We supply handling modules to builders of semiconductor inspection tools, who fit them into their own machines.
We need an atmospheric wafer handling SCARA robot for 300 mm wafers, to move them between pods, aligner and measuring stage.

1. Two hands that turn independently, so that a wafer can be swapped at a station. Each carries 1 kg, fork included. The hands lie at most 20 mm apart in height.
2. Reach of at least 480 mm from the main axis to the outer end of the fork's seat, to stations spread over 300 degrees. Folded, without forks, the arm swings within a 280 mm radius.
3. Vertical travel of at least 300 mm.
4. At least 300 mm/s vertically and 220 degrees/s at every rotary joint. Repeatability at the fork seat: 0.1 mm.
5. Base within 380 mm square; at most 1000 mm high when folded and lowered; at most 50 kg, and fit to be hoisted. It bolts down with four M8 screws, 202 x 246 mm apart.
6. Our forks have four M3 screws in pairs 28 and 60 mm apart, the wide pair 12 mm further out; two 3 mm dowels 28 mm apart, level with the wide pair; and a central vacuum port 4 mm outside the narrow pair.
7. Our separate controller has two 200 V AC and three 48 V DC servo channels, and 24 V and 5 V supplies. Rated power is 600 W. It connects through two 19-contact MIL-DTL-26482 shell 14 sockets. Vacuum, 80 kPa below ambient, comes in a 4 mm tube.
8. Clean room use: nothing may shed particles onto wafers.
9. If power fails, the arm stays up and wafers stay held. A technician can then lower the arm by hand.
10. A runaway at full speed into any end of travel does no damage.
11. Wear parts can be changed with the robot in its machine, and the reference position restored without opening it.
12. 200 robots a year. This is an upper-middle product: reliability comes before price, but price is compared.
13. The maker is a general machine shop with milling, turning and sheet metal, and outside suppliers for castings, forgings, extrusions, mouldings, grinding, plating, electronics and catalogue drives.

**Design reasoning**

**What the brief asks of the arm**

The worst case is the arm stretched with 1 kg on each hand. I estimate 14 kg for column, links and hands, and 6 kg for the carriage, so the lift carries 22 kg with both loads: 22 x 9.81 = 216 N. The other hard cases are a full-speed run into a stop, and a power cut with wafers aloft.

**1. Five axes: one arm, two stacked hands**

Two complete arms on one lift would need seven driven axes; the controller has five channels. One arm with two hands on a common wrist axis needs exactly five. The holders are 10 mm thick and 18 mm apart, which leaves 8 mm between them.

Both links are 185 mm long. The elbow opens to 165 degrees from folded, so the wrist reaches 2 x 185 x sin 82.5° = 367 mm. A hand turns 165 degrees from pointing at the elbow, so it can point straight out only up to a wrist reach of 370 x cos 15° = 357 mm; the 175 mm holder brings that to 532 mm. Folded, the elbow end sets the swing: 185 + 64 = 249 mm.

**2. A lift that carries the shoulder drive**

A toothed belt lift on a 20-tooth, 5 mm pulley would pull only 0.64 N m / 0.0159 m = 40 N at the motor's rated torque, against 216 N, so it would need a further reducer. A 16 x 10 ball screw behind a 20:30 belt gives 2π x 0.64 x 1.5 / 0.010 = 603 N before losses; I rate it at 400 N. At 330 mm/s the motor turns at 33 x 1.5 x 60 = 2970 rpm.

The carriage runs on two size 15 rails with four blocks, 118 mm apart in height. With 16 kg taken at half reach, and the rails 0.09 m behind the main axis, the tilt is 16 x 9.81 x 0.36 = 57 N m, or 480 N between upper and lower blocks. The rails sit in milled seats on an extruded 6063 backbone with 10 mm walls. It also carries the connector panel and the rear cover seam.

**3. A slim column through a narrow gap**

Of the moving pieces, only a 70 mm column leaves the body, through a 72 mm ring, so the gap is 1 mm. A fan low at the back draws air down through it and out through a filter. The column's 52 mm bore carries the arm's lines. Under 16 x 9.81 x 0.27 = 42 N m its top tilts by 42 000 x 426 / (69 000 x 820 000) = 0.0003 rad, or 0.17 mm at the hand. That is steady droop, which the controller can be taught.

**4. Belts ahead of the gears, never after them**

Motors in the shoulder with belts along the links would lighten the arm. But 0.1 mm of play on a wrist pulley of 17.2 mm radius moves the holder's tip by 0.1 x 175 / 17.2 = 1 mm. Ahead of a 50:1 strain wave gear it moves it by 0.02 mm. So each rotary joint has a hollow strain wave unit with its own crossed roller bearing, and a motor beside it. The hollow centres pass the lines.

| Joint | Belt x gear | Motor torque at the joint, before losses | Rated, limited by gear or speed | Motor speed |
|---|---|---|---|---|
| Shoulder | 1.6 x 80 | 0.64 x 128 = 82 N m | 40 N m | 5970 rpm at 280°/s |
| Elbow | 1.6 x 50 | 0.42 x 80 = 34 N m | 20 N m | 3330 rpm at 250°/s |
| Wrists | 2 x 50 | 0.09 x 100 = 9 N m | 3.4 N m | 5000 rpm at 300°/s |

At full speed the stretched arm and its drive carry an estimated 31 J, equal to 2.6 kg m². At 40 N m they reach 280°/s in 0.32 s. The elbow's 8.2 J equals 0.86 kg m², so 20 N m takes 0.19 s. A 1 kg load at a holder's tip is 0.031 kg m²; 3.4 N m brings that alone to speed in 0.05 s; hand, rotor and a long fork add to it.

**5. Two wrists on one axis**

The two size 11 units lie back to back. The lower hand stands on a short tube; the upper hand's shaft rises through both units to a hub on a keyed 1:10 taper, which has no play. Vacuum for the upper hand goes straight up the shaft. The lower hand's crosses from hub to tube in a groove between two O-rings on a ground, hard-chromed land.

**6. Stops that spend the energy before the gears do**

- Lift: urethane bumpers meet their stops 3 mm beyond the stroke. They face 22 x 0.33² / 2 = 1.2 J plus the drive's spin and push; what they can take has to be worked out.
- Shoulder: a pin pushes a sliding bar against a 22 x 40 urethane buffer. With the motor still pushing at its rated 40 N m, it must take 31 + 40 x 0.014 / 0.046 = 43 J. The buffer takes 42 J in 14 mm, at 6.1 kN, and so about 3 J more in the last 0.5 mm of the 14.5 mm that are free. This is just met, with no real margin on an estimate; a larger buffer is needed.
- Elbow: a curved slide between two 16 x 25 springs must take 8.2 + 20 x 0.008 / 0.0505 = 11.4 J; each spring takes 14 J.
- Wrists: plain pins and noses at 170 degrees. They have no buffers. At 5000 rpm a motor's rotor alone, 40 g at 12.5 mm radius, carries 0.25 x 0.04 x 0.0125² x 524² = 0.43 J. A size 11 gear of about 3000 N m/rad that bears about 17 N m in a shock takes up only 17² / (2 x 3000) = 0.05 J.

**7. Lines inside, with a place to twist**

Seven lines cross to the carriage as a bonded ribbon that rolls on a 39 mm radius. Five go up the column and four over the elbow. In column and elbow, each twisting stretch ends in a clamp or clip, with its plugs and unions held beyond it, so no twist reaches a contact. Normally open valves keep the vacuum's way open when power fails.

**8. Processes for 200 a year**

- Links, carriage and housings: 6061 milled from plate or billet. Casting tools would be spread over few pieces, and the bearing seats would be machined anyway.
- Backbone: extruded, because 200 x 0.627 m = 125 m a year suits one die and saves hollowing a billet.
- Column, drum, rings and pulleys: turned.
- Body covers: 1 mm stainless 304, laser-cut and rolled. Lids and bottom plates: laser-cut 5052.
- Stop bar in 42CrMo4, slide and column flange in C45, for the stop loads. Tube, shaft and hub in stainless 303.
- Clamps and cable guide tubes: acetal, which is kind to cable jackets.
- Bought: motors, gears, rails, ball screw, bearings, belts, buffers, valves, fan, sockets.

**Assembly**

1. Fit rails and loop plate to the backbone; dowel it to the foot.
2. Add the posts and the bench-built lift drive, then valves, junction board and panel, and wire them while the frame is open.
3. Lower the carriage over the screw and clamp the ribbon.
4. Set the column, stop bar and shoulder motor; close with the flange.
5. Mount the lower link with its elbow drive; plug its lines under the lid.
6. Feed the wrist lines up the elbow; set drum and bench-built upper link; plug and close.
7. Fit holders, cap and covers. Set the zero with 6 mm gauge pins through the folded links.

**Check against the brief**

1. Hands: met; independent, 18 mm apart. The 1 kg loads are within the drive ratings (216 of 400 N at the lift); bearing life is to be tested.
2. Reach 532 mm with the hand pointing straight out, shoulder range 335 degrees, swing 249 mm: met.
3. Travel 330 mm: met.
4. Lift, elbow and wrist speeds: met; 300 mm/s and 220°/s take 2700, 2930 and 3670 rpm of the motors' 2980, 3400 and 5300. Shoulder: to be tested. Even 220°/s needs 4690 rpm, while 200 W at 0.64 N m means about 2980 rpm rated, which would give only 140°/s, so the motor is ordered for a top speed of 6000 rpm. The test has to show whether its torque up there is enough. Repeatability: to be tested.
5. Base 340 mm across, 867 mm high, bolt pattern: met. Mass: estimated at 42 kg, to be weighed. Three M8 threads for eye bolts of 140 kg each serve for hoisting; the arm must be turned clear of them.
6. Fork seat: met; screws 28 and 60 mm apart at 156 and 168 mm from the wrist, dowels 28 mm apart at 168 mm, port at 160 mm.
7. Sockets, channels and vacuum: met by two 14-19 sockets, two 200 V and three 48 V motors, and a 4 mm union. Power: the ratings add up to 132 + 195 + 87 + 2 x 18 = 450 W of output. With strain wave gears at about 70%, that is 132 + 318 / 0.7 = 586 W before screw, belt and motor losses, so all five at once miss 600 W. Moves must be staggered or ratings lowered, and the result tested.
8. Cleanliness: no cable flexes outside; particle count to be tested.
9. Power failure: holding the arm is met. It takes 216 x 0.010 / (2π x 1.5) = 0.23 N m at the lift motor's brake, and such brakes hold at least the motor's rated 0.64 N m. The open valves hold the wafers only while the vacuum supply lasts; unless the buyer confirms that it outlasts a power cut, a reservoir and check valve must be added. Lowering by hand is missed in a total power cut: the button under the flange needs 24 V from the controller's cabinet to release the brake. A broken lift belt would let the arm sink, because the brake is on the motor's side. At three times rated torque the belt carries 120 N, and it can be inspected through a side window. A spring-applied brake on the ball screw must replace the motor's, with a release lever that is reached from outside and needs no power, and a switch in its feed that opens if the belt breaks. Its torque, its room between lift base and ball nut and the arm's sinking speed on the lever have to be worked out. The rotary joints have no brakes.
10. Runaway: missed at the shoulder and elbow if the motors keep pushing at their 80 and 40 N m peaks, since 31 + 80 x 0.0145 / 0.046 = 56 J and 8.2 + 40 x 0.00875 / 0.0505 = 15.1 J are more than their buffers take. Both need larger buffers, worked out for those peaks and for what the gears can bear; they may cost some of the spare swing. Missed at the wrists even without that push: they need buffers soft enough for their gears, and room for these has to be found beside the pins. Then every stop, the lift's included, is to be tested at full speed.
11. Reference: met, with no cover removed; a 20 mm gauge block between flange and lower plate sets the lift. Wear parts: met for the lift belt, the encoder battery, the fan filter and, from above, the swivel's O-rings; missed for the other belts. How to change the flexing lines has to be worked out. Shoulder and elbow belts encircle the lines, which must be undone, and a wrist belt means taking the wrist apart. That is the price of hollow joints. Question to the buyer: may the arm be taken off its column for these belts, while the base stays bolted down in the machine?
12. Volume suits the processes; price is not costed.
13. Maker: met; milling, turning and sheet metal in the shop, extrusion, grinding, plating and electronics from outside.

I have drawn none of these changes in the model that follows. Those under 7, 9 and 10 hold up its release, and so do the belts under 11 until the buyer agrees.

design.py (build123d, millimetres) builds the pieces and their assembly, and ends with product, the parts list, where each made piece names the folder of its shop programs. Its other words: bodies: what moves as one, the first standing still; joins: how the copies of a body hold; joints: a tree, each at 0 in the pose drawn; flexible: thin and springy; stops: copies that meet at the end of a range; couples: gears, screws, belts and cables; cables: drawn only; order: each copy with the way it comes from, and how far; show: about six seconds of the product at work; stands: false if it is held, hung or bolted down; mounted: what a wall, door or bench holds; in_place: wound, tied or threaded where it sits; yearly: how many are made in a year; spec: the ratings, loads, sizes and flows of such a product; drives: what moves each axis; tools: tool points with their payload; unit: two parts of one bought reducer or screw. Part 1 of 5:

FILE: design.py
"""Wafer handling SCARA robot: a lift, a shoulder, an elbow and two stacked wrists."""
import functools
import math

from build123d import *


# ---------------------------------------------------------------- standards
PITCH = {2.5: 0.45, 3: 0.5, 4: 0.7, 5: 0.8, 6: 1.0}  # ISO 261, coarse
CLEARANCE = {2.5: 2.9, 3: 3.4, 4: 4.5, 5: 5.5, 6: 6.6}  # ISO 273, medium
CAP_HEAD = {2.5: 4.5, 3: 5.5, 4: 7, 5: 8.5, 6: 10}  # ISO 4762
BUTTON_HEAD = {3: (5.7, 1.65), 4: (7.6, 2.2)}  # ISO 7380
SUNK_HEAD = 2.24  # ISO 10642, times the thread's size
WASHERS = {3: (3.2, 7, 0.5), 4: (4.3, 9, 0.8)}  # ISO 7089: bore, outside and thickness
TOOTHED_WASHER = (4.3, 8, 0.5)  # DIN 6797 A
NUTS = {4: (7, 3.2), 6: (10, 5.2), 8: (13, 4)}  # ISO 4032, and ISO 4035 for M8: across flats, and height
SMALL_KEY = (3, 10)  # DIN 6885 A: side and length
SERVO_KEY = (5, 16)
KEY_SUNK = 0.6  # the share of a key that lies in its shaft
KEY_ROOM = 0.2  # over a key
BEARINGS = {"6000": (10, 26, 8), "6803": (17, 26, 5), "7001": (12, 28, 8)}
# HTD belts: pitch, tooth tips to cords, a gap's root radius and depth, thickness behind the teeth, widths of belt and pulley, and a pulley's flange
HTD_5M = dict(pitch=5, line=0.57, root=1.56, depth=2.2, back=1.7, wide=9, pulley=10, rim=0.8)
HTD_3M = dict(pitch=3, line=0.38, root=0.93, depth=1.28, back=1.2, wide=6, pulley=7, rim=0.5)
GROOVE_FLARE = 6  # degrees, the flanks of an HTD gap
TOOTH_TIP_R = 0.48  # HTD 5M
PULLEY_W = HTD_5M["pulley"]
SERVO_SIDE = 60  # 60 mm servo flange
SERVO_PILOT = 50
SERVO_CIRCLE = 70
SERVO_FLANGE_T = 7
SERVO_SHAFT = 14
LEAD_IN = 0.5  # chamfer of seats and spigots
PLAY = 0.04  # it comes off the spigot
PILOT_H = 3  # height of a pilot
UP, DOWN, FRONT, BACK, LEFT, RIGHT = (0, 0, 1), (0, 0, -1), (0, -1, 0), (0, 1, 0), (-1, 0, 0), (1, 0, 0)
HANGING = (Align.CENTER, Align.CENTER, Align.MAX)
STANDING = (Align.CENTER, Align.CENTER, Align.MIN)


def polar(r, angle, x=0, y=0):
    return x + r * math.cos(math.radians(angle)), y + r * math.sin(math.radians(angle))


def circle_of(d, count, start=0, x=0, y=0):
    return [polar(d / 2, start + 360 * k / count, x, y) for k in range(count)]


def grid_of(wide, high, x=0, y=0):
    return [(x + i * wide / 2, y + j * high / 2) for i in (-1, 1) for j in (-1, 1)]


def across_x(*points):
    return [(x, side * y) for x, y in points for side in (-1, 1)]


def across_y(*points):
    return [(side * x, y) for x, y in points for side in (-1, 1)]


def turned(frame, points):
    return [tuple((frame * Pos(x, y)).position)[:2] for x, y in points]


def flank(shape, x, inset=0):
    """The point beside x that lies inset from the straight side of a link (first radius, second radius, length)."""
    r0, r1, length = shape
    slope = (r0 - r1) / length
    return x, (r0 - inset - slope * x) / math.sqrt(1 - slope * slope)


def pulley_r(teeth, form=HTD_5M):
    return teeth * form["pitch"] / (2 * math.pi) - form["line"]


def belt_centres(length, teeth_a, teeth_b, form=HTD_5M):
    free = length - form["pitch"] * (teeth_a + teeth_b) / 2
    return (free + math.sqrt(free ** 2 - 8 * (pulley_r(teeth_a, form) - pulley_r(teeth_b, form)) ** 2)) / 4


# ---------------------------------------------------------------- axes
LINK = 185  # between the axes, both links
SHOULDER_ANGLE = 39.5  # shoulder to elbow, from +x
UPPER_ANGLE = 31  # wrist to elbow, from +x
STROKE = 330
OVERTRAVEL = 3  # from each end of the stroke to its bumper
SHOULDER_SWING = 335
ELBOW_SWING = 330
WRIST_RANGE = (-165, 165)
WRIST_STOP = 170  # each hand's pin meets a nose here
ELBOW_XY = polar(LINK, SHOULDER_ANGLE)
WRIST_XY = polar(-LINK, UPPER_ANGLE, *ELBOW_XY)
LOWER = Rot(0, 0, SHOULDER_ANGLE)
UPPER = Pos(*WRIST_XY) * Rot(0, 0, UPPER_ANGLE)
FOLD = UPPER_ANGLE - SHOULDER_ANGLE
# The zero is the folded pose that the robot is shipped in. There, two rows of reamed H7 holes line up for a gauge pin: one through both holders and the upper
# link into the lower link, and one through the lower link into the flange. Lids and plates only clear the pin
GAUGE_D = 6
GAUGE_DEPTH = 8  # of the last hole in each row
ARM_GAUGE = (118, 30)  # from the wrist
ELBOW_GAUGE = turned(Pos(LINK, 0) * Rot(0, 0, FOLD) * Pos(-LINK, 0), [ARM_GAUGE])[0]

# ---------------------------------------------------------------- foot, flange and covers
FOOT = 290
FOOT_T = 10
FOOT_CORNER = 3
NOTCH_X = 121  # floor of the four notches
NOTCH_Y = 118.5
NOTCH_W = 29
NOTCH_R = 3
FOOT_HOLES = {10: [(101, 123)], 5.5: [(111, 111), (91, 136)], 3.4: [(120, 141), (134, 141), (134, 94)]}  # in each corner
FOOT_ODD_HOLES = {8: [(134, -76)], 5.5: [(122, -67)]}
FLANGE_D = 340
FLANGE_T = 13
FLANGE_TOP = 650
FLANGE_Z = FLANGE_TOP - FLANGE_T
FRAME_H = FLANGE_Z - FOOT_T
EYE_THREAD = (8, 1.25)  # three large holes in the flange, for eye bolts DIN 580 M8 of 140 kg each, whose 13 long shanks end above the covers
EYE_MOUTH = 10  # their countersink
EYE_CIRCLE = 296
EYE_HOLES = circle_of(EYE_CIRCLE, 3, -90)
JACK_SPREAD = 5  # degrees from each to the tapped holes beside it
JACK_HOLES = [p for side in (-1, 1) for p in circle_of(EYE_CIRCLE, 3, -90 + side * JACK_SPREAD)]
HANDLE_HOLES = across_y((67.5, -106))
GUARD_HOLES = circle_of(307, 3, -25)
HATCH = Rot(0, 0, 203)  # where the battery's pocket lies
WINDOW_X = 98
WINDOW_SIZE = (46, 92)
WINDOW_T = 3
WINDOW_R = 5
WINDOW_SCREW = [(101, -33)]
WELL_AT = (100, 14)  # the battery's well under the window
WELL_SIZE = (30, 52)
WELL_DEPTH = 10
BATTERY_PLUG = (9.4, 4, 6)
WELL_HOLE = (100, -23)  # for the battery's lead and plug
WELL_HOLE_D = 9
BODY_R = 145
COVER_T = 1
COVER_GAP = 0.4
TIER_Z = 250  # where the two tiers of covers meet
ROLL_ANGLE = 74  # half the rolled arc of a cover
ROLL_RUN_OUT = 1.5  # straight between the roll and the crease
CREASE_R = 2
FLAT_Y = (BODY_R - CREASE_R - COVER_T) * math.sin(math.radians(ROLL_ANGLE)) + ROLL_RUN_OUT * math.cos(math.radians(ROLL_ANGLE)) + CREASE_R + COVER_T  # outside of the seam strips
POST_Y = FLAT_Y - COVER_T
SEAM_X = 10  # cover screws, from the seam
SEAM_Z = (40, 233, 428, 558)
NICK_D = 2.5  # half holes along the seam
NICK_Z = (105, 164, 282, 341, 400, 459)
SEAM_LINK_T = 0.8
SEAM_LINK_EYE = 9
SEAM_LINK_WAIST = 4
CLEAT_ANGLE = 22
CLEAT_SPAN = 24  # between a cleat's screws
CLEAT_SIZE = (10, 38, 4)
CLEAT_ANGLES = (CLEAT_ANGLE, -CLEAT_ANGLE, 180 + CLEAT_ANGLE, 180 - CLEAT_ANGLE)
CLEAT_R = math.sqrt((BODY_R - COVER_T) ** 2 - (CLEAT_SIZE[0] / 2) ** 2)
BRACKET_X = 167
BRACKET_Y = 9
BRACKET_W = 30
BRACKET_H = 113
BRACKET_T = 3
BRACKET_TAB = 20.5
BRACKET_SCREWS = [(151, BRACKET_Y - 7), (151, BRACKET_Y + 7)]
STATUS_SIZE = (24, 95)
STATUS_Z = 573.5
STATUS_SPAN = 85
BUTTON_AT = (-6, 604)  # the brake release: from the bracket's middle, and its height
BUTTON_SIZE = (6, 3.5, 16)  # a long-stemmed tact switch: body and cap, stem, and height; the cap stands 3 proud of the bracket
SIGHT_D = 7  # holes for the lamps and the button
LAMP_Z = (544, 576)
SIGHT_HOLES = [BUTTON_AT, *[(0, z) for z in LAMP_Z]]
BOARD_T = 1.6
SPACER_H = 10
DUCT_AT = (141, 33)  # the status cable's way over the cover
DUCT_SIZE = (28, 7, 7)

# ---------------------------------------------------------------- frame and lift
POST_W = 40
POST_T = 16
POST_SCREWS = across_y((SEAM_X, POST_T / 2 - POST_Y))
SPINE_X = 88  # half the backbone's width
SPINE_FRONT = 36
SPINE_BACK = 112
SPINE_WALL = 10
RIB_W = 36  # the hollow rib that carries the back seam
RIB_WALL = 6
RIB_END = 8
PAD_X = (30, 54)  # the two rail pads
PAD_Y = 98
SEAT_Y = 100  # the milled rail seats
SPINE_SCREWS = across_y((42, 106), (83, 48), (83, 104))
SPINE_DOWELS = across_y((83, 76))
SPINE_DOWEL_D = 5
DOWEL_TRAVEL = 1  # a dowel that goes with another dowel or with a pilot stands in a slot that points at that one
FLANGE_DOWEL_DEPTH = 9
PORT_W = 66  # openings in the covers over the connector panel, and in the backbone behind it
PORTS_Z = ((24, 88), (102, 166))  # for the sockets, and for the fan
PORT_R = 7
PANEL_SIZE = (72, 168)
PANEL_T = 3
PANEL_Z = 94.5
PANEL_Y = POST_Y - PANEL_T  # its inner face: it lies in a recess of the backbone's rib, and the covers lap over it
PANEL_ROWS = (17, 95, 172)
PANEL_SCREWS = across_y(*[(SEAM_X, z) for z in PANEL_ROWS])
LAP_SCREWS = across_y(*[(26, z) for z in PANEL_ROWS])  # they hold the lower covers to the panel
FAN_FLOOR = 110  # of the backbone's upper opening
SOCKETS = across_y((17, 70))
SOCKET_SIDE = 28.6  # MIL-DTL-26482 shell 14, with its gasket
SOCKET_HOLES = 23
SOCKET_T = 2.4
SOCKET_D = 21.4  # its rear shell
SOCKET_L = 19
SOCKET_CUT_OUT = 22
SOCKET_BARREL = 22.2
UNION_AT = (17, 38)
EARTH_AT = (-17, 38)
EARTH_POINTS = [(-36, 60), (-36, 76), (-64, 66)]  # on the foot, one for each lead: from the socket, to the panel, to the backbone
SPINE_EARTH = (-64, 45)
RAIL_X = 42  # size 15 profile rail, tapped from behind
RAIL_Z = 95
RAIL_L = 540
RAIL_W = 15
RAIL_PITCH = 60
RAIL_ROOM = 0.3  # a rail lies against the outer shoulder of its seat
RAIL_THREAD = 8  # depth of the tapped holes
BLOCK_THREAD = 5
RAIL_HOLES = [RAIL_PITCH / 2 + k * RAIL_PITCH for k in range(RAIL_L // RAIL_PITCH)]
BLOCK_W = 34
BLOCK_L = 61
BLOCK_H = 28
BLOCK_HOLES = 26
BLOCK_Z = (151, 269)
SCREW_XY = (98, 5)  # the ball screw's axis
SCREW_D = 16
SCREW_LEAD = 10
LIFT = Pos(*SCREW_XY) * Rot(0, 0, -120)  # x runs from the ball screw to its motor
MOTOR_TEETH = 20
SCREW_TEETH = 30
GEAR_TEETH = 32
LIFT_BELT = 285  # pitch length
LIFT_BELT_Z = 19.5
LIFT_CENTRES = belt_centres(LIFT_BELT, SCREW_TEETH, MOTOR_TEETH)
LIFT_BASE_R = 31.5
LIFT_BASE_H = 46
LIFT_SEAT_H = 28  # the motor plate's seat
LIFT_TUNNEL_H = 18  # room for the belt
LIFT_TUNNEL_R = (28.5, 22)
BELT_WINDOW_X = (34, 68)  # the belt drops under its pulleys into the foot's pocket, and comes out here at the side
BELT_POCKET_DEPTH = 7
LOCK_ROOM = (30, 27)  # diameter and depth, for the lock nut
LIFT_BASE_SCREWS = across_x((26, 34), (LIFT_CENTRES, 32))
LIFT_BASE_DOWELS = [(38, -34), (LIFT_CENTRES + 24, 32)]
LIFT_DOWEL_D = 4
FOOT_DOWELS = ((SPINE_DOWELS, SPINE_DOWEL_D), (turned(LIFT, LIFT_BASE_DOWELS), LIFT_DOWEL_D))
KEYED_ANGLES = (0, 90)  # a pulley's two set screws; the first bears on the key
NIP = 0.2  # the thrust bearings stand proud of their seat, so that the cap clamps them
SPINDLE_SHOULDER_Z = FOOT_T + LIFT_BASE_H + NIP
LIFT_BEARING_Z = SPINDLE_SHOULDER_Z - 2 * BEARINGS["7001"][2]
FLOAT = 1  # room over the top bearing, which slides in its seat as the frame warms
LEAD_CLIP = (4.4, 8)  # bore and foot of the clips for the battery's and the status board's leads
LEAD_CLIP_Z = (130, 370, 600)
STATUS_LEAD_Y = 50
CAP_D = 52
CAP_T = 5
CAP_BORE = 22
CAP_CIRCLE = 40
NUT_D = 28  # DIN 69051 nut, 16 x 10
NUT_L = 57
NUT_FLANGE = 48
NUT_FLANGE_T = 10
NUT_CIRCLE = 38
MOTOR_PLATE = (62, 88)
MOTOR_PLATE_T = 6
MOTOR_SLOTS = (32, 76)
TENSION = 4  # a motor plate's travel in its slots
PULLEY_WAY = 42  # hole that passes a motor pulley
LIFT_MOTOR_L = 112
SHOULDER_MOTOR_L = 80
BUMPER_D = 20
BUMPER_H = 15
BUMPER_STUD = (6, 10)
BUMPER_POCKET = (26, 8)  # under the flange, for the upper bumper
STOP_POST_D = 20
FAN_Z = sum(PORTS_Z[1]) / 2  # 60 mm fan; it draws air down the column's gap and blows it out backward through a filter, far below the wafers
FAN_SIDE = 60
FAN_H = 20
FAN_BORE = 57
FAN_HOLES = 50
FAN_SCREWS = grid_of(FAN_HOLES, FAN_HOLES, 0, FAN_Z)
FILTER_H = 9
FILTER_FOOT = 3
VALVES_AT = (30, 30)
MANIFOLD_SIZE = (40, 44, 12)
VALVE_PITCH = 14
MANIFOLD_SCREWS = [(-16.5, 0), (16.5, 0)]
JUNCTION_AT = (-56, -10)
JUNCTION_SIZE = (110, 70)
JUNCTION_HOLES = (102, 62)
# Connector families: pitch, rows, length beyond the pins, depth, and height when mated
FAMILIES = {"Mini-Fit Jr": (4.2, 2, 5.4, 9.6, 24), "Micro-Fit": (3, 2, 6.6, 7.4, 17), "JST XA": (2.5, 1, 5, 6.4, 11.1), "JST XH": (2.5, 1, 4.9, 5.8, 9.8),
            "JST PH": (2, 1, 3.9, 4.5, 8), "JST PUD": (2, 2, 4, 8.3, 11), "JST GH": (1.25, 1, 4.5, 4.3, 7.3), "SPOX": (2.5, 1, 4.9, 4.9, 8.5)}
# x, y, family and poles on the junction board. Each supply has a family of its own and no two headers are alike, so a plug fits only its own.
JACKS = {"signal": (24, 25, "Micro-Fit", 20), "arm power": (-13, 25, "Mini-Fit Jr", 12), "elbow": (-39, 13, "Micro-Fit", 10),
         "upper wrist": (-39, -2, "Micro-Fit", 12), "lower wrist": (-39, -17, "Micro-Fit", 14), "shoulder encoder": (-18, -28, "JST GH", 6),
         "lift encoder": (44, -7, "JST GH", 7), "valve": (44, 8, "JST PUD", 8), "lamp": (26, 9, "SPOX", 4), "brake": (39, -24, "JST XA", 2),
         "battery": (26, -27, "JST PH", 2), "fan": (13, -27, "JST XH", 3)}
STATUS_JACK = (6, 24)
POWER_PLUG = (5, 49, 45)  # a servo's angled plugs: across, out, and from the flange or the back
ENCODER_PLUG = (-6, 42, 9)
PLUG_SIZE = 10
TUBE_D = 2  # polyurethane vacuum tube 2 x 1.2
LANES = {"shoulder power": 5, "shoulder encoder": 4, "elbow": 5, "upper wrist": 4, "lower wrist": 4, "upper vacuum": TUBE_D, "lower vacuum": TUBE_D}  # cables of the rolling loop, with their diameters
SQUEEZE = 0.3  # of each cable in the clamps
LANE_GAP = 0.1  # through the loop the lines are bonded into a flat ribbon, which can't sway sideways
CLAMP_X = -111
CLAMP_SIZE = (41, 12, 8)
CLAMP_SPAN = 33.5
LOOP_Y = (48.5, -35)  # the faces that the fixed and the moving leg lie on; the ribbon rolls between them on a radius of 39, nearly 8 diameters
LOOP_PLATE_LEGS = (45, 25)  # an angle on the backbone's side, as high as the fixed leg gets
LOOP_PLATE_Z = (272, 545)
LOOP_PLATE_T = 4
LOOP_CLAMP_Z = 350
LOOP_PLATE_SCREWS = [(LOOP_Y[0] + 15, z) for z in (290, 410, 525)]
LOOP_GUIDE_T = 3  # the plate behind the moving leg
GAP_RING_BORE = 72  # it leaves a narrow gap round the column
GAP_RING_D = 78
GAP_COLLAR_D = 104
GAP_COLLAR_T = 5
GAP_CIRCLE = 92

# ---------------------------------------------------------------- carriage and shoulder
CARRIAGE_W = 146
CARRIAGE_H = 180 - OVERTRAVEL
CARRIAGE_T = 12
CARRIAGE_Z = 120
CARRIAGE_Y = SEAT_Y - BLOCK_H - CARRIAGE_T
BUMPER_Y = CARRIAGE_Y + CARRIAGE_T / 2
BLOCK_SCREWS = [p for x, z in across_y(*[(RAIL_X, z) for z in BLOCK_Z]) for p in grid_of(BLOCK_HOLES, BLOCK_HOLES, x, z)]
DECK_Z = 180
DECK_T = 15
DECK_R = 7
NUT_WING_R = 27  # the deck's wing for the ball nut
WING_Y = (LOOP_Y[1] - LOOP_GUIDE_T, -49)  # its wing for the cable clamp
WING_END = CLAMP_X - CLAMP_SIZE[0] / 2
WING_R = 5  # its corner passes the covers' cleats
DECK_TOP = DECK_Z + DECK_T
DECK_SCREWS = across_y((15, DECK_Z + DECK_T / 2), (55, DECK_Z + DECK_T / 2))
DECK_DOWELS = across_y((35, DECK_Z + DECK_T / 2))
DECK_DOWEL_D = 5
CARRIAGE_DOWELS = [(x, z - CARRIAGE_Z) for x, z in DECK_DOWELS]
CARRIAGE_DOWEL_DEPTH = 9
GUSSET_X = 68
GUSSET_T = 10
GUSSET_L = 68
GUSSET_TIP = 15
GUSSET_TOP = 28
GUSSET_H = CARRIAGE_Z + CARRIAGE_H - DECK_TOP
GUSSET_BACK_HOLES = (25, 52, 86, 96)
GUSSET_NOTCH = (9.5, 21, 3)  # depth, height and corner radius: the stop bar runs through it
GUSSET_FOOT_HOLES = (24, 55)
SWING_ANGLE = -125  # where the shoulder motor stands
SWING = Rot(0, 0, SWING_ANGLE)
SHOULDER_BELT = 325  # pitch length
SHOULDER_BELT_Z = 172.5
SHOULDER_RATIO = 80
SHOULDER_CENTRES = belt_centres(SHOULDER_BELT, GEAR_TEETH, MOTOR_TEETH)
BIG_GEAR = dict(foot=85, head=110, step=20, high=46, foot_circle=77, head_circle=102, shaft=38, bore=29, pilot=50)  # hollow strain wave unit, size 25
GEAR_FOOT_PILOT = 60
# The shoulder's stop is a bar that slides between two urethane buffers, each of which takes 42 J in 14 mm, at 6.1 kN. At full speed the drive carries 15 J and the
# stretched arm with both hands loaded 16 J; with the motor still pushing at its rated torque, the bar stops after 14 mm and the gear sees 200 N m at most.
STOP_R = 46  # the pin meets the bar's nose 1 degree beyond each end of the range
STOP_PIN = 10
STOP_BAR = (122, 7.8, 18)
STOP_NOSE = (8, 18)
STOP_PAD = (7, 24)  # two pads carry the buffers above the pin's way
STOP_FILLET = 3
STOP_BAR_Z = 264.5
STOP_TRAVEL = 14.5
STOP_BAR_SCREWS = across_y((39, STOP_BAR_Z))
SHOULDER_SCREW = 8  # diameter and length of the shoulder
BUFFER_SIZE = (22, 40)  # it swells to 27.3
BUFFER_STUD = (6, 10)
BUFFER_Z = 285.5
BUFFER_X = GUSSET_X - GUSSET_T / 2 - BUFFER_SIZE[1]
GEAR_PULLEY_HUB = 44
GEAR_PULLEY_RECESS = 4
COLUMN_FLANGE_D = 114
COLUMN_FLANGE_T = 14
COLLAR_D = {29: 40, 21: 32}  # of a cable guide, by the gear's bore
COLLAR_T = 2
GUIDE_WALL = 1.5
COLUMN_FLANGE_Z = DECK_TOP + BIG_GEAR["high"]
COLUMN_D = 70
COLUMN_BORE = 52
COLUMN_CIRCLE = 61
COLUMN_DOWEL = polar(COLUMN_CIRCLE / 2, 30)
COLUMN_DOWEL_D = 4
COLUMN_DOWEL_DEPTH = 7
COLUMN_Z = COLUMN_FLANGE_Z + COLUMN_FLANGE_T - PILOT_H

# ---------------------------------------------------------------- lower link and elbow
LOWER_SHAPE = (80, 64, LINK)  # radius at the shoulder and at the elbow, and length
LOWER_BOTTOM = 670
LOWER_PLATE_T = 5
LOWER_TOP = 719
LID_T = 2.5
RING_Z = 722
LOWER_Z = LOWER_BOTTOM + LOWER_PLATE_T
LOWER_H = LOWER_TOP - LID_T - LOWER_Z
COLUMN_L = LOWER_Z + PILOT_H - COLUMN_Z
LOWER_WALL = 9
LOWER_FLOOR = 13
CABLE_WAY = 44
POCKET_R = 9
FLOOR_END = 42
LEDGE_START = 72
BELT_WINDOW_END = 120.5  # the elbow motor's pulley lies open under the lid
LEDGE_Z = 29.5  # underside of the ledges that carry the elbow motor
DECK_UNDER = 40  # underside of the elbow gear's seat
STOP_UNDER = 22.5  # underside of the block that holds the elbow's stop
BELT_WAY = 62
SHOULDER_GAUGE = flank(LOWER_SHAPE, 25, (LOWER_WALL + 1) / 2)
LOWER_PLATE_SCREWS = across_x(polar(LOWER_SHAPE[0] - LOWER_WALL / 2, 132), flank(LOWER_SHAPE, 44, LOWER_WALL / 2))
LOWER_LID_SCREWS = LOWER_PLATE_SCREWS + across_x(flank(LOWER_SHAPE, 136, LOWER_WALL / 2))
LID_HORN = 163  # the lid ends here, beside the elbow
LID_GAP = 0.3
ELBOW_BOSS_R = 63.7
BELLY_NOSE = (64, 30)  # the stepped cover under the lower link
BELLY_SHOULDER = 83
BELLY_T = 10
BELLY_STEP = 178
BELLY_DEEP = 22
BELLY_R = 10
BELLY_ROOM = (32, 54)
SKIN = 2.5  # wall of the milled covers
BELLY_LIP = 2
BELLY_SCREWS = across_x(flank(LOWER_SHAPE, 107, LOWER_WALL / 2), polar(LOWER_SHAPE[1] - LOWER_WALL / 2, 68, LINK))
RELIEF_W = 7  # slots for screw heads
PLATE_OPENINGS = (50, 68)  # in the lower plate, for the elbow motor's encoder and under the elbow
BELT_ROOM_END = 14  # beyond the elbow's axis
ELBOW_RATIO = 50
ELBOW_BELT = 300  # pitch length
ELBOW_BELT_Z = 709.5
ELBOW_MOTOR_X = LINK - belt_centres(ELBOW_BELT, GEAR_TEETH, MOTOR_TEETH)
# A flat servo: the motor's diameter and length, those of the absolute encoder behind it, and those of its rotor. The elbow's has 0.42 N m from 7 kPa in its air gap
ELBOW_MOTOR = dict(body=(90, 27), encoder=(40, 12), rotor=(50, 16), pilot=40, circle=50, shaft=8, reach=12.5)
ELBOW_OUTLET = (-50, 16)  # of its lead: to the side, and from the face
ELBOW_PLATE = (70, 112, 2)
ELBOW_SLOTS = (32, 100)  # beside the motor, so that the belt is tensioned from below
ELBOW_PLATE_Z = LOWER_Z + LEDGE_Z - ELBOW_PLATE[2]
SMALL_GEAR = dict(foot=90, head=70, step=16, high=38, foot_circle=84, head_circle=62, shaft=30, bore=21, pilot=40)  # hollow strain wave unit, size 20
RING_T = 5.5
DRUM_GAP = 1
DRUM_SKIRT = 9.5
DRUM_TOP_R = 58
LIP_R = (55, 57)  # the labyrinth's lip
LIP_H = 5.5
RING_CIRCLE = 101
RING_SCREWS = across_x(*[polar(RING_CIRCLE / 2, angle) for angle in (68, 82, 150)])
DRUM_ROOM_H = 13.5
DRUM_BORE = 72
DRUM_SPIGOT = 80
DRUM_SCREWS = across_x(*[polar(45.5, angle) for angle in (18, 58, 95)])
DRUM_DOWEL = [polar(45.5, 130)]
# The elbow's stop is a curved steel slide in a groove under the ring, between two urethane springs, each of which takes 14 J in 8.75 mm, at 3.2 kN. At full speed
# drive, forearm and both loaded hands carry 8.2 J; with the motor still pushing at its rated torque, the slide stops after 8 mm and the gear sees 100 N m at most
SLIDE_R = (45.4, 57.3)
SLIDE_PLAY = 0.2
SLIDE_TONGUE = (6, 12, 11)  # the drum's pin meets it 3.5 degrees beyond each end of the range
TONGUE_SWING = 14  # degrees, half of its slot in the ring
DRUM_PIN = 8
SPRING_SIZE = (16, 25)  # it swells to 19.9
SPRING_AT = (49.5, 46)  # radius and angle
SPRING_FITTED = SPRING_SIZE[1] - 0.3
GROOVE_DEPTH = SPRING_SIZE[0] + SLIDE_PLAY  # the ring holds the slide down, and each spring by its two ends
CHAMBER = (21, 19, 3.5)  # round each spring: width, length of the part that is as high as wide, and corner radius
BULGE_ROOM = (CHAMBER[0] - GROOVE_DEPTH) / 2  # in the link under a spring, and in the ring over it
PIN_OVERSIZE = 0.005  # a hardened pin is m6
PIN_FIT = 0.02  # its hole is reamed this much under size where it is pressed in, and over size where it slips
DRUM_Z = RING_Z + RING_T + DRUM_GAP
DRUM_RELIEF_DEPTH = 11

# ---------------------------------------------------------------- upper link and wrists; x runs from the wrist to the elbow
UPPER_SHAPE = (42.5, 59, LINK)  # radius at the wrist and at the elbow, and length
UPPER_BOTTOM = 756
UPPER_PLATE_T = 4
UPPER_H = 52
STEP_X = 100  # where the wrist cover meets the lid
STEP_H = 31
UPPER_Z = UPPER_BOTTOM + UPPER_PLATE_T
MIDDLE_T = 10
WRIST_COVER_H = 18
WRIST_TOP = UPPER_Z + STEP_H + MIDDLE_T + WRIST_COVER_H
UPPER_WALL = 8
UPPER_FLOOR = 6
UPPER_DECK = 12  # it carries the plugs and the clamps
GAUGE_RIB = 14
ELBOW_ROOM_X = 151  # the lines' service loop lies beyond
MIDDLE_Z = UPPER_Z + STEP_H
MIDDLE_SCREWS = across_x(flank(UPPER_SHAPE, 13, 4.5), polar(38, 150))
MIDDLE_DOWELS = across_x(polar(38, 110))
MIDDLE_DOWEL_D = 3
MIDDLE_DOWEL_DEPTH = 5
MIDDLE_OPENING = (88, 64, 22)  # its start and width, over the far motor's screws, and the width of the way for the near motor's lead
COVER_ROOM_R = 29
RIM_R = UPPER_SHAPE[0] - UPPER_WALL / 2  # screws round the wrist
DRUM_RELIEFS = across_x(*[polar(UPPER_SHAPE[1] - UPPER_WALL / 2, angle) for angle in (46, 149)])
HOUSING_RELIEFS = [(-RIM_R, 0), *across_x(flank(UPPER_SHAPE, 17, UPPER_WALL / 2))]
UPPER_PLATE_SCREWS = HOUSING_RELIEFS + across_x(flank(UPPER_SHAPE, 116, UPPER_WALL / 2))
ELBOW_PLATE_SCREWS = [(LINK + x, y) for x, y in DRUM_RELIEFS]
WRIST_COVER_SCREWS = across_x(*[flank(UPPER_SHAPE, x, UPPER_WALL / 2) for x in (35, 82)])  # clear of the holders' hubs
WRIST_HATCH_T = 5
HATCH_POCKET = (33, 3.5)  # over the near motor's encoder
WRIST_HATCH_INSET = 8.5
COVER_LIP = 3
WRIST_HATCH_SCREWS = across_x(*[flank(UPPER_SHAPE, x, WRIST_HATCH_INSET + 5) for x in (58, 92)])
UPPER_LID_SCREWS = across_x(*[flank(UPPER_SHAPE, x, UPPER_WALL / 2) for x in (110, 172)], polar(UPPER_SHAPE[1] - UPPER_WALL / 2, 32, LINK))
HOUSING_SHAPE = (UPPER_SHAPE[0], 26, 74)  # the belt housing under the wrist
HOUSING_H = 30
HOUSING_LIP = 3
HOUSING_ROOM = (32, 23.5, HOUSING_SHAPE[2])
HOUSING_FLOOR = 2
HOUSING_SCREWS = across_x(polar(RIM_R, 115))
HOUSING_LONG_SCREWS = across_x((26, 32.5))
# Each hand sits straight on the output of a hollow strain wave unit, size 11, and on its preloaded crossed roller bearing; the belts run ahead of the units
WRIST_GEAR = dict(foot=62, step=7, foot_circle=55, spigot=40, head=44, high=22, head_circle=38, pilot=30, pilot_h=2, shaft=20, bore=14, tail=13.5)
WRIST_GEAR_RECESS = 5  # in the middle plate
WRIST_GEAR_Z = (MIDDLE_Z + WRIST_GEAR_RECESS - WRIST_GEAR["step"], UPPER_Z)  # their backs: the lower hand's unit stands, the upper hand's hangs
WRIST_FOOT_HOLES = circle_of(WRIST_GEAR["foot_circle"], 8, 22.5)
WRIST_HEAD_HOLES = circle_of(WRIST_GEAR["head_circle"], 8, 22.5)
WRIST_RATIO = 50
WRIST_TEETH = (36, 18)
WRIST_BELTS = (201, 207)  # lower hand, upper hand
WRIST_PULLEY_Z = HTD_3M["pulley"] / 2 - WRIST_GEAR["tail"]
WRIST_BELT_Z = (WRIST_GEAR_Z[0] + WRIST_PULLEY_Z, WRIST_GEAR_Z[1] - WRIST_PULLEY_Z)
WRIST_DRIVE_X = [belt_centres(length, *WRIST_TEETH, HTD_3M) for length in WRIST_BELTS]
# The near motor stands in the middle plate, shaft down; the far one hangs into the housing, shaft up. Each has 0.09 N m from 8 kPa in its air gap
WRIST_MOTOR = dict(body=(42, 21), encoder=(30, 12), rotor=(25, 12), pilot=24, circle=56, shaft=6, reach=8.5)
MINI_FLANGE = (48, 4, 6)  # side, thickness and corner radius
MINI_HOLES = circle_of(WRIST_MOTOR["circle"], 4, 45)
MINI_OUTLET = (27, 5, 15, 8)  # of a lead: out, to the side, from the face, and size
MINI_TENSION = 3  # a motor's travel
MINI_ROOM = 1.5  # round its flange
MINI_PLATE = (64, 58, 2)  # the far motor's
MINI_FORK = (24.5, 33)  # start and width of the gap in its tail, for the lead and the tubes
MINI_SLOTS = across_x((32.5, 22.5))  # under the hatch, so that both belts are tensioned from above
WRIST_FACE_Z = (WRIST_BELT_Z[0] + 4.5, WRIST_BELT_Z[1] - 3.5 - MINI_PLATE[2])
MOTOR_PAD_H = MIDDLE_Z - WRIST_FACE_Z[0] - MINI_FLANGE[1]
TUBE_DROPS = {"upper vacuum": (90.5, -8), "lower vacuum": (90.5, -12)}  # where the tubes go down into the housing
WRIST_PIN = (4, 10, 4)  # a hand's stop pin: diameter, length, and how far it stands out
NOSE_GAP = 1
NOSE_R = 3.5
HOUSING_NOSE_H = 13
HUB_D = 55  # flanges of the wrist tube and hub
HUB_RECESS = 3.5
HUB_CIRCLE = 42
HUB_T = (11, 7)
NECK_GAP = 0.75
HUB_COLLAR = (32, 3)  # diameter and height, under the hub's flange
TUBE_Z = WRIST_GEAR_Z[0] + WRIST_GEAR["high"]  # the output faces
SHAFT_Z = WRIST_GEAR_Z[1] - WRIST_GEAR["high"]
SHAFT_FLANGE = (48, 6)
SHAFT_D = 13
SHAFT_BORES = (8, 5)  # below and above
SHAFT_THREAD = (8, 0.75, 8)  # size, pitch and length
TAPER = 0.1  # the nut draws the hub onto a 1:10 taper, so that it has no play
TAPER_L = 32.5
HUB_BORE = 10  # above the taper
HUB_KEY_Z = 835
HUB_KEY_R = 3.6  # floor of the keyseat
SHAFT_FLAT = 0.5
WAVE_WASHER = (21, 25.5, 0.3, 1.5)  # bore, outside, stock and fitted height; it is 2.5 high when free, and preloads the shaft's steady bearing with 40 N
STEADY_Z = TUBE_Z - WRIST_GEAR["pilot_h"] + WAVE_WASHER[3]
STEADY_SHOULDER = 19.5
# The lower hand's vacuum passes from the hub to the tube in a ring groove between two FKM O-rings, greased for life with PFPE. They run on a ground and
# hard-chromed land
SWIVEL_Z = 822
SWIVEL_PITCH = 3.5
SWIVEL_GROOVE = (28.4, 2)  # diameter and width
SWIVEL_D = 25.9  # the hub's land
SWIVEL_RAMP = 20  # degrees: the land's lead-in, and the flanks of its relief
SWIVEL_LEAD_IN = 0.45
PORT_RELIEF = (0.35, 2.2)  # depth and width: the cross port's edge passes a ring without touching it
O_RING = (25.5, 1.5)
HUB_PORT = (0, 10.8)
TUBE_PORT = (19.5, 0)
HOLDER_Z = (824.5, 842.5)  # undersides, lower and upper
HOLDER_T = 10
HOLDER_WAIST = (70, 31)
HOLDER_HEEL = (143, 42)
HOLDER_L = 175
BLADE_SEAT_X = 148  # the step that takes a wafer fork
BLADE_SEAT_DEPTH = 2.5
BLADE_SCREWS = across_x((156, 14), (168, 30))
BLADE_DOWELS = across_x((168, 14))
PORT_X = 160  # the fork's vacuum port
HOLDER_BORE = 28
HOLDER_SLOT_DEPTH = 4.5  # for the hub's dowel
CHANNEL_W = 3  # groove for the vacuum tube
CHANNEL_DEPTH = 2.5
FITTING_POCKET = (20, 9)
FITTING_DEPTH = 4.5
BARB_Z = HOLDER_T - CHANNEL_DEPTH + TUBE_D / 2
RIM_HOLE_ANGLE = 186
TIP_HOLE_X = 164
WRIST_CAP_H = 14.5
WRIST_CAP_R = 2
WRIST_CAP_LIP = 4.5
WRIST_CAP_ROOM = 32
WRIST_CAP_SCREWS = circle_of(2 * RIM_R, 3, 194)
PAYLOAD = 1  # kg on each holder

# ---------------------------------------------------------------- the lines in the arm
# Each stretch that twists ends in a clamp, and each plug and union lies beyond it in a clamp of its own. A clamp's x axis runs along the lines, toward the elbow.
ARM_LINES = ("upper wrist", "lower wrist", "upper vacuum", "lower vacuum")
LINE_CLAMP = (27, 10, 7)
LINE_CLAMP_SPAN = 20
CLIP_W = 8
CLIP_FOOT = 10
TURN_ANGLE = 150  # over the column the lines run out through a clamp and a clip, turn, and end in plugs under the lid
TURN_CLIP_R = 36
TURN_START = TURN_CLIP_R + LINE_CLAMP[1] / 2
TURN_R = 17
TURN_CLIPS = [Rot(0, 0, side * TURN_ANGLE) * Pos(TURN_CLIP_R, 0) for side in (1, -1)]
WALL_RUN = Pos(ELBOW_MOTOR_X, 53.5) * Rot(0, 0, -5)  # past the elbow motor
PLATE_RUN = Pos(LINK, 0) * Rot(0, 0, -50)  # on the lower plate, to the elbow's axis
PLATE_CLAMP = PLATE_RUN * Pos(-46, 0)
DECK_RUN = Pos(LINK, 0) * Rot(0, 0, -25)  # in the upper link, from the motors to the service loop
DECK_CLAMP = DECK_RUN * Pos(-30, -43)
LINK_PLUG = (25, 9)  # length and thickness of a mated pair
MOTOR_PLUG = (18, 7)
MOTOR_PLUG_POLES = {"upper wrist": 10, "lower wrist": 12}  # the harness's halves are 12 x 5 and 14 x 5, and pass the elbow guide
UNION = (2 * TUBE_D, 10)
UNION_WAIST = (3.4, 8.2)  # its clamp lies between the two end collars
PLUG_CLAMP = (8, 7, 0.2)  # thickness, a leg's width, and the gap under the legs that the screws close
PLUG_CLAMP_H = {"wrist": 25, "elbow": 19, "forearm": 19}
PLUG_CLAMP_AT = {"wrist": Pos(0, 45.5), "elbow": Pos(0, -52), "forearm": DECK_RUN * Pos(-57.5, -46)}
BAYS = {"wrist": dict(zip(ARM_LINES, (11, 11, 5, 5))), "elbow": {"elbow": 11}, "forearm": dict(zip(ARM_LINES, (9, 9, 5, 5)))}  # their widths
LINE_CLAMP_HOLES = across_x((0, LINE_CLAMP_SPAN / 2))
PLUG_CLAMP_HOLES = {clamp: across_x((0, (sum(bays.values()) + PLUG_CLAMP[1]) / 2)) for clamp, bays in BAYS.items()}


# ---------------------------------------------------------------- features
def seats(points, level, way=UP):
    """Places on the face at level that looks along way; a point gives the other two coordinates in their order."""
    axis = [abs(v) for v in way].index(1)
    return [Plane((*p[:axis], level, *p[axis:]), z_dir=way).location for p in points]


def on(frame, *arguments):
    return [frame * place for place in seats(*arguments)]


def radial(r, angles, z):
    return [Plane((*polar(r, angle), z), z_dir=(*polar(1, angle), 0)).location for angle in angles]


def drill(places, d, depth):
    with Locations(*places):
        Cylinder(d / 2, depth, align=HANGING, mode=Mode.SUBTRACT)


def tap(places, size, depth, blind=True):
    drill(places, size, depth)
    if blind:
        drill(places, size - PITCH[size], depth + 3 * PITCH[size])


def countersink(places, size, depth):
    drill(places, CLEARANCE[size], depth)
    with Locations(*places):
        Cone(size / 2, size * SUNK_HEAD / 2, size * (SUNK_HEAD - 1) / 2, align=HANGING, mode=Mode.SUBTRACT)


def counterbore(places, size, depth):
    drill(places, CLEARANCE[size], depth)
    drill(places, CAP_HEAD[size] + 0.5, size + 0.5)


def bore(places, d, depth):
    """A seat with its lead-in."""
    drill(places, d, depth)
    with Locations(*places):
        Cone(d / 2, d / 2 + LEAD_IN, LEAD_IN, align=HANGING, mode=Mode.SUBTRACT)


def cut(sketch, z0, z1):
    extrude(Pos(0, 0, z0) * sketch, z1 - z0, dir=UP, mode=Mode.SUBTRACT)


def dowel_slot(dowels, d):
    """Round the second of two places: it keeps the piece from turning about the dowel or pilot at the first, and leaves their distance free."""
    (x0, y0), (x1, y1) = dowels
    with BuildSketch() as slot:
        with Locations((x1, y1)):
            SlotCenterToCenter(DOWEL_TRAVEL, d + PLAY, rotation=math.degrees(math.atan2(y1 - y0, x1 - x0)))
    return slot.sketch


def corners(sketch, *points):
    return [sketch.vertices().sort_by_distance((x, y, 0))[0] for x, y in points]


def pear(r0, r1, length, x=0, inset=0, start=None, end=None):
    """The outline round two circles on the x axis, cut square at start or end."""
    r0, r1, slope = r0 - inset, r1 - inset, (r0 - r1) / length
    rise = math.sqrt(1 - slope * slope)
    a, b = across_x((x + r0 * slope, r0 * rise)), across_x((x + length + r1 * slope, r1 * rise))
    with BuildSketch() as outline:
        with BuildLine():
            ThreePointArc(a[1], (x - r0, 0), a[0])
            Line(a[0], b[0])
            ThreePointArc(b[0], (x + length + r1, 0), b[1])
            Line(b[1], a[1])
        make_face()
        if start is not None:
            split(bisect_by=Plane.YZ.offset(start), keep=Keep.TOP)
        if end is not None:
            split(bisect_by=Plane.YZ.offset(end), keep=Keep.BOTTOM)
    return outline.sketch


def spade(r, *points):
    """A circle about the origin that runs out, from its tangent, through the points to a square end; the same on both sides of the x axis."""
    touch = polar(r, math.degrees(math.atan2(points[0][1], points[0][0]) + math.acos(r / math.hypot(*points[0]))))
    with BuildSketch() as outline:
        with BuildLine():
            Polyline(touch, *points, *[(x, -y) for x, y in (*points[::-1], touch)])
            ThreePointArc(touch, (-r, 0), (touch[0], -touch[1]))
        make_face()
    return outline.sketch


def reliefs(points, middle=0):
    """Slots for screw heads, open away from the x axis between 0 and middle."""
    with BuildSketch() as slots:
        for x, y in points:
            with Locations(Pos(x, y) * Rot(0, 0, math.degrees(math.atan2(y, x - min(max(x, 0), middle))))):
                SlotCenterPoint((RELIEF_W, 0), (0, 0), RELIEF_W)
    return slots.sketch


def half_section(*points):
    """A profile to revolve, from (radius, z); a third number is the chamfer at that corner."""
    outline = []
    for k, point in enumerate(points):
        here = Vector(*point[:2])
        sides = (points[k - 1], points[(k + 1) % len(points)]) if len(point) > 2 else ()
        outline += [here + (Vector(*p[:2]) - here).normalized() * point[2] for p in sides] or [here]
    with BuildSketch(Plane.XZ) as section:
        with BuildLine():
            Polyline(*outline, close=True)
        make_face()
    return section.sketch


def sleeve(inner, outer, length, z=0):
    return half_section((inner / 2, z), (outer / 2, z, 0.3), (outer / 2, z + length, 0.3), (inner / 2, z + length))


def toothed(teeth, form, tip_r=0):
    """The outline of an HTD pulley."""
    r, root, reach = pulley_r(teeth, form), form["root"], form["pitch"]
    gap = pear(root, root + reach * math.sin(math.radians(GROOVE_FLARE)), reach, end=reach / 2)
    with BuildSketch() as outline:
        Circle(r)
        with PolarLocations(r - form["depth"] + root, teeth):
            add(gap, mode=Mode.SUBTRACT)
        if tip_r:
            fillet([v for v in outline.vertices() if math.hypot(v.X, v.Y) > r - PLAY], tip_r)
    return outline.sketch


def key_seat(r, z):
    """The floor of a keyseat on the +x side of an upright shaft."""
    return Plane((r, 0, z), UP, RIGHT).location


def key_floor(shaft, key):
    return shaft / 2 - KEY_SUNK * key[0]


def key_outline(key):
    with BuildSketch() as outline:
        SlotOverall(key[1], key[0])
    return outline.sketch


def keyway(key, floor, z0, z1):
    with Locations((0, 0, z0)):
        Box(floor + key[0] + KEY_ROOM, key[0], z1 - z0, align=(Align.MIN, Align.CENTER, Align.MIN), mode=Mode.SUBTRACT)


def with_nose(room, wall, tip):
    """A room round the wrist's axis less the stop nose on its -x side; the nose's flanks lie flat on a hand's pin."""
    slant = 180 - WRIST_STOP
    apex = -WRIST_PIN[0] / 2 / math.sin(math.radians(slant))
    half = [(-r, (r + apex) * math.tan(math.radians(slant))) for r in (tip, wall + 1)]
    with BuildSketch() as outline:
        add(room)
        Polygon(*half, *[(x, -y) for x, y in half[::-1]], align=None, mode=Mode.SUBTRACT)
        fillet(corners(outline, *across_x((-wall, half[1][1]))), NOSE_R)
    return outline.sketch


# ---------------------------------------------------------------- base
def make_foot():
    with BuildPart() as foot:
        with BuildSketch() as plan:
            Rectangle(FOOT, FOOT)
            with Locations(*grid_of(FOOT, 2 * NOTCH_Y)):
                Rectangle(FOOT - 2 * NOTCH_X, NOTCH_W, mode=Mode.SUBTRACT)
            fillet(corners(plan, *grid_of(FOOT, FOOT)), FOOT_CORNER)
            fillet([v for v in plan.vertices() if abs(abs(v.X) - NOTCH_X) < PLAY], NOTCH_R)
        extrude(amount=FOOT_T)
        cut(LIFT * pear(*LIFT_TUNNEL_R, LIFT_CENTRES), FOOT_T - BELT_POCKET_DEPTH, FOOT_T)
        for d, points in FOOT_HOLES.items():
            drill(seats(across_x(*across_y(*points)), FOOT_T), d, FOOT_T)
        for d, points in FOOT_ODD_HOLES.items():
            drill(seats(points, FOOT_T), d, FOOT_T)
        countersink(seats(SPINE_SCREWS, 0, DOWN), 6, FOOT_T)
        countersink(seats(POST_SCREWS + [(0, BUMPER_Y)] + turned(LIFT, LIFT_BASE_SCREWS), 0, DOWN), 4, FOOT_T)
        for dowels, d in FOOT_DOWELS:
            drill(seats(dowels[:1], FOOT_T), d, FOOT_T)
            cut(dowel_slot(dowels, d), 0, FOOT_T)
        tap(seats(EARTH_POINTS, FOOT_T), 4, FOOT_T, blind=False)
        tap(seats(grid_of(*JUNCTION_HOLES, *JUNCTION_AT) + turned(Pos(*VALVES_AT), MANIFOLD_SCREWS), FOOT_T), 3, FOOT_T, blind=False)
    return foot.part


def backbone_section(as_extruded=False):
    with BuildSketch() as section:
        with Locations((0, SPINE_FRONT)):
            Rectangle(2 * SPINE_X, SPINE_BACK - SPINE_FRONT, align=(Align.CENTER, Align.MIN))
            Rectangle(2 * (SPINE_X - SPINE_WALL), SPINE_BACK - SPINE_FRONT - SPINE_WALL, align=(Align.CENTER, Align.MIN), mode=Mode.SUBTRACT)
        with Locations(*across_y((sum(PAD_X) / 2, PAD_Y))):
            Rectangle(PAD_X[1] - PAD_X[0], SPINE_WALL, align=(Align.CENTER, Align.MIN))
        with Locations((0, SPINE_BACK)):
            Rectangle(RIB_W, POST_Y - SPINE_BACK, align=(Align.CENTER, Align.MIN))
            Rectangle(RIB_W - 2 * RIB_WALL, POST_Y - SPINE_BACK - RIB_END, align=(Align.CENTER, Align.MIN), mode=Mode.SUBTRACT)
        fillet(section.vertices(), 1)
        if not as_extruded:
            with Locations(*across_y((RAIL_X - RAIL_ROOM / 2, SEAT_Y))):
                Rectangle(RAIL_W + RAIL_ROOM, SPINE_WALL, align=(Align.CENTER, Align.MAX), mode=Mode.SUBTRACT)
    return section.sketch

def make_backbone():
    with BuildPart() as backbone:
        extrude(backbone_section(), FRAME_H)
        for (low, high), floor in zip(PORTS_Z, (PAD_Y, FAN_FLOOR)):
            with BuildSketch(Plane.XZ.offset(-BODY_R)):
                with Locations((0, (low + high) / 2 - FOOT_T)):
                    RectangleRounded(PORT_W - 2, high - low, PORT_R)
            extrude(amount=BODY_R - floor, mode=Mode.SUBTRACT)
        with Locations((0, PANEL_Y, 0)):
            Box(PANEL_SIZE[0], PANEL_T, 2 * (PANEL_Z - FOOT_T), align=(Align.CENTER, Align.MIN, Align.MIN), mode=Mode.SUBTRACT)
        drill(seats([(0, FAN_Z - FOOT_T)], SPINE_BACK, BACK), FAN_BORE, SPINE_WALL)
        drill(seats(across_y(*[(RAIL_X, RAIL_Z - FOOT_T + z) for z in RAIL_HOLES]), SPINE_BACK, BACK), CLEARANCE[5], SPINE_BACK - SEAT_Y)
        tap(seats(across_y(*[(SEAM_X, z - FOOT_T) for z in SEAM_Z[1:]]), POST_Y, BACK), 4, RIB_END, blind=False)
        tap(seats([(x, z - FOOT_T) for x, z in PANEL_SCREWS], POST_Y, BACK), 3, RIB_END, blind=False)
        tap(seats([(y, z - FOOT_T) for y, z in LOOP_PLATE_SCREWS], -SPINE_X, LEFT), 4, SPINE_WALL, blind=False)
        tap(seats([(SPINE_EARTH[0], SPINE_EARTH[1] - FOOT_T)], SPINE_BACK, BACK), 4, SPINE_WALL, blind=False)
        tap(seats([(STATUS_LEAD_Y + LEAD_CLIP[1], z - FOOT_T) for z in LEAD_CLIP_Z], SPINE_X, RIGHT), 3, 6)
        for level, way in ((0, DOWN), (FRAME_H, UP)):
            tap(seats(SPINE_SCREWS, level, way), 6, 17)
            drill(seats(SPINE_DOWELS, level, way), SPINE_DOWEL_D, 12)
    return backbone.part


def make_cover_post():
    with BuildPart() as post:
        Box(POST_W, POST_T, FRAME_H, align=STANDING)
        tap(seats(across_y(*[(SEAM_X, z - FOOT_T) for z in SEAM_Z]), -POST_T / 2, FRONT), 4, POST_T, blind=False)
        tap(seats([(-LEAD_CLIP[1], z - FOOT_T) for z in LEAD_CLIP_Z], POST_T / 2, BACK), 3, 6)
        for level, way in ((0, DOWN), (FRAME_H, UP)):
            tap(seats(across_y((SEAM_X, 0)), level, way), 4, 12)
    return post.part


def make_top_flange():
    with BuildPart() as flange:
        Cylinder(FLANGE_D / 2, FLANGE_T, align=STANDING)
        with BuildSketch(Plane.XY.offset(FLANGE_T)):
            with Locations(HATCH * Pos(WINDOW_X, 0)):
                RectangleRounded(*WINDOW_SIZE, WINDOW_R)
        extrude(amount=-WINDOW_T, mode=Mode.SUBTRACT)
        with BuildSketch(Plane.XY.offset(FLANGE_T)):
            with Locations(HATCH * Pos(*WELL_AT)):
                RectangleRounded(*WELL_SIZE, WINDOW_R)
            with Locations(HATCH * Pos(*WELL_HOLE) * Rot(0, 0, 90)):
                SlotCenterPoint((WELL_HOLE_D, 0), (0, 0), WELL_HOLE_D + 1)
        extrude(amount=-WELL_DEPTH, mode=Mode.SUBTRACT)
        with BuildSketch():
            with Locations(Pos(*DUCT_AT)):
                SlotOverall(*DUCT_SIZE[:2])
        extrude(amount=DUCT_SIZE[2], mode=Mode.SUBTRACT)
        bore(seats([(0, 0)], 0, DOWN), GAP_RING_D, FLANGE_T)
        bore(seats([SCREW_XY], 0, DOWN), BEARINGS["6000"][1], BEARINGS["6000"][2] + FLOAT)
        drill(seats([(0, BUMPER_Y)], 0, DOWN), *BUMPER_POCKET)
        drill(seats(turned(HATCH, [WELL_HOLE]), FLANGE_T), WELL_HOLE_D, FLANGE_T)
        tap(seats(EYE_HOLES, FLANGE_T), EYE_THREAD[0], FLANGE_T, blind=False)
        with Locations(*seats(EYE_HOLES, FLANGE_T)):
            Cone(EYE_THREAD[0] / 2, EYE_MOUTH / 2, (EYE_MOUTH - EYE_THREAD[0]) / 2, align=HANGING, mode=Mode.SUBTRACT)
        drill(on(LOWER, [SHOULDER_GAUGE], FLANGE_T), GAUGE_D, GAUGE_DEPTH)
        drill(seats(SPINE_DOWELS[:1], 0, DOWN), SPINE_DOWEL_D, FLANGE_DOWEL_DEPTH)
        cut(dowel_slot(SPINE_DOWELS, SPINE_DOWEL_D), 0, FLANGE_DOWEL_DEPTH)
        tap(seats(JACK_HOLES + HANDLE_HOLES + GUARD_HOLES, FLANGE_T), 5, FLANGE_T, blind=False)
        tap(seats(turned(HATCH, WINDOW_SCREW), FLANGE_T), 3, FLANGE_T, blind=False)
        tap(seats(circle_of(GAP_CIRCLE, 4, 0), 0, DOWN), 3, 8)
        countersink(seats(SPINE_SCREWS, FLANGE_T), 6, FLANGE_T)
        countersink(seats(POST_SCREWS, FLANGE_T), 4, FLANGE_T)
        countersink(seats(BRACKET_SCREWS, FLANGE_T), 3, FLANGE_T)
    return flange.part


def make_gap_ring():
    with BuildPart() as ring:
        top, spigot = GAP_COLLAR_T + FLANGE_T, GAP_RING_D / 2 - 0.1
        revolve(half_section((GAP_RING_BORE / 2, 0, 1), (GAP_COLLAR_D / 2, 0, LEAD_IN), (GAP_COLLAR_D / 2, GAP_COLLAR_T), (spigot, GAP_COLLAR_T),
                             (spigot, top, LEAD_IN), (GAP_RING_BORE / 2, top)), Axis.Z)
        drill(seats(circle_of(GAP_CIRCLE, 4), 0, DOWN), CLEARANCE[3], GAP_COLLAR_T)
    return ring.part


def make_battery_window():
    with BuildPart() as window:
        with BuildSketch():
            RectangleRounded(WINDOW_SIZE[0] - 0.6, WINDOW_SIZE[1] - 0.6, WINDOW_R)
            with Locations(*turned(Pos(-WINDOW_X, 0), WINDOW_SCREW)):
                Circle(CLEARANCE[3] / 2, mode=Mode.SUBTRACT)
        extrude(amount=WINDOW_T)
    return window.part


def cover_shell(bottom, top, front_screws, back_screws):
    """A right-hand cover between two heights: a rolled shell with a flat strip at each seam."""
    def skin(depth):
        r, crease = BODY_R - depth, CREASE_R + COVER_T - depth
        rolled = polar(r, ROLL_ANGLE)
        run_out = polar(ROLL_RUN_OUT, ROLL_ANGLE + 90, *rolled)
        pivot = polar(-crease, ROLL_ANGLE, *run_out)
        return [(COVER_GAP / 2, FLAT_Y - depth), polar(crease, 90, *pivot), polar(crease, (90 + ROLL_ANGLE) / 2, *pivot), run_out, rolled, (r, 0)]

    with BuildPart() as shell:
        with BuildSketch():
            with BuildLine():
                for depth in (0, COVER_T):
                    edge, flat, crease, run_out, rolled, crown = skin(depth)
                    Line(edge, flat)
                    ThreePointArc(flat, crease, run_out)
                    Line(run_out, rolled)
                Line(skin(0)[0], skin(COVER_T)[0])
                mirror(about=Plane.XZ)
                for depth in (0, COVER_T):
                    *_, rolled, crown = skin(depth)
                    ThreePointArc(rolled, crown, (rolled[0], -rolled[1]))
            make_face()
        extrude(amount=top - bottom)
        nicks = [(COVER_GAP / 2, z) for z in NICK_Z]
        for points, d, way in ((front_screws, CLEARANCE[4], FRONT), (back_screws, CLEARANCE[4], BACK), (nicks, NICK_D, FRONT), (nicks, NICK_D, BACK)):
            drill(seats([(x, z - bottom) for x, z in points if bottom < z < top and x > 0], FLAT_Y * way[1], way), d, COVER_T)
        cleat_z = TIER_Z + math.copysign(CLEAT_SPAN / 2, bottom + top - 2 * TIER_Z)
        drill(radial(BODY_R, CLEAT_ANGLES[:2], cleat_z - bottom), CLEARANCE[4], 2 * COVER_T)
    return shell.part


def make_upper_cover():
    screws = [(SEAM_X, z) for z in SEAM_Z]
    return cover_shell(TIER_Z + COVER_GAP, FLANGE_Z - COVER_GAP, screws, screws)


def make_right_cover():
    screws = [(SEAM_X, z) for z in SEAM_Z]
    with BuildPart() as cover:
        add(cover_shell(FOOT_T, TIER_Z, screws, screws[1:] + LAP_SCREWS))
        with BuildSketch(Plane.XZ.offset(-BODY_R)):  # the openings over the connector panel
            for low, high in PORTS_Z:
                with Locations((0, (low + high) / 2 - FOOT_T)):
                    RectangleRounded(PORT_W, high - low, PORT_R)
        extrude(amount=BODY_R - SPINE_BACK, mode=Mode.SUBTRACT)
    return cover.part


def make_left_cover():
    with BuildPart() as cover:
        add(make_right_cover())
        mirror(about=Plane.YZ, mode=Mode.REPLACE)
    return cover.part


def make_seam_link():
    with BuildPart() as link:
        with BuildSketch():
            Rectangle(2 * SEAM_X, SEAM_LINK_WAIST)
            with Locations(*across_y((SEAM_X, 0))):
                Circle(SEAM_LINK_EYE / 2)
                Circle(CLEARANCE[4] / 2, mode=Mode.SUBTRACT)
        extrude(amount=SEAM_LINK_T)
    return link.part


def make_tier_cleat():
    with BuildPart() as cleat:
        with BuildSketch():
            RectangleRounded(*CLEAT_SIZE[:2], 2)
        extrude(amount=CLEAT_SIZE[2])
        tap(seats(across_x((0, CLEAT_SPAN / 2)), CLEAT_SIZE[2]), 4, CLEAT_SIZE[2], blind=False)
    return cleat.part
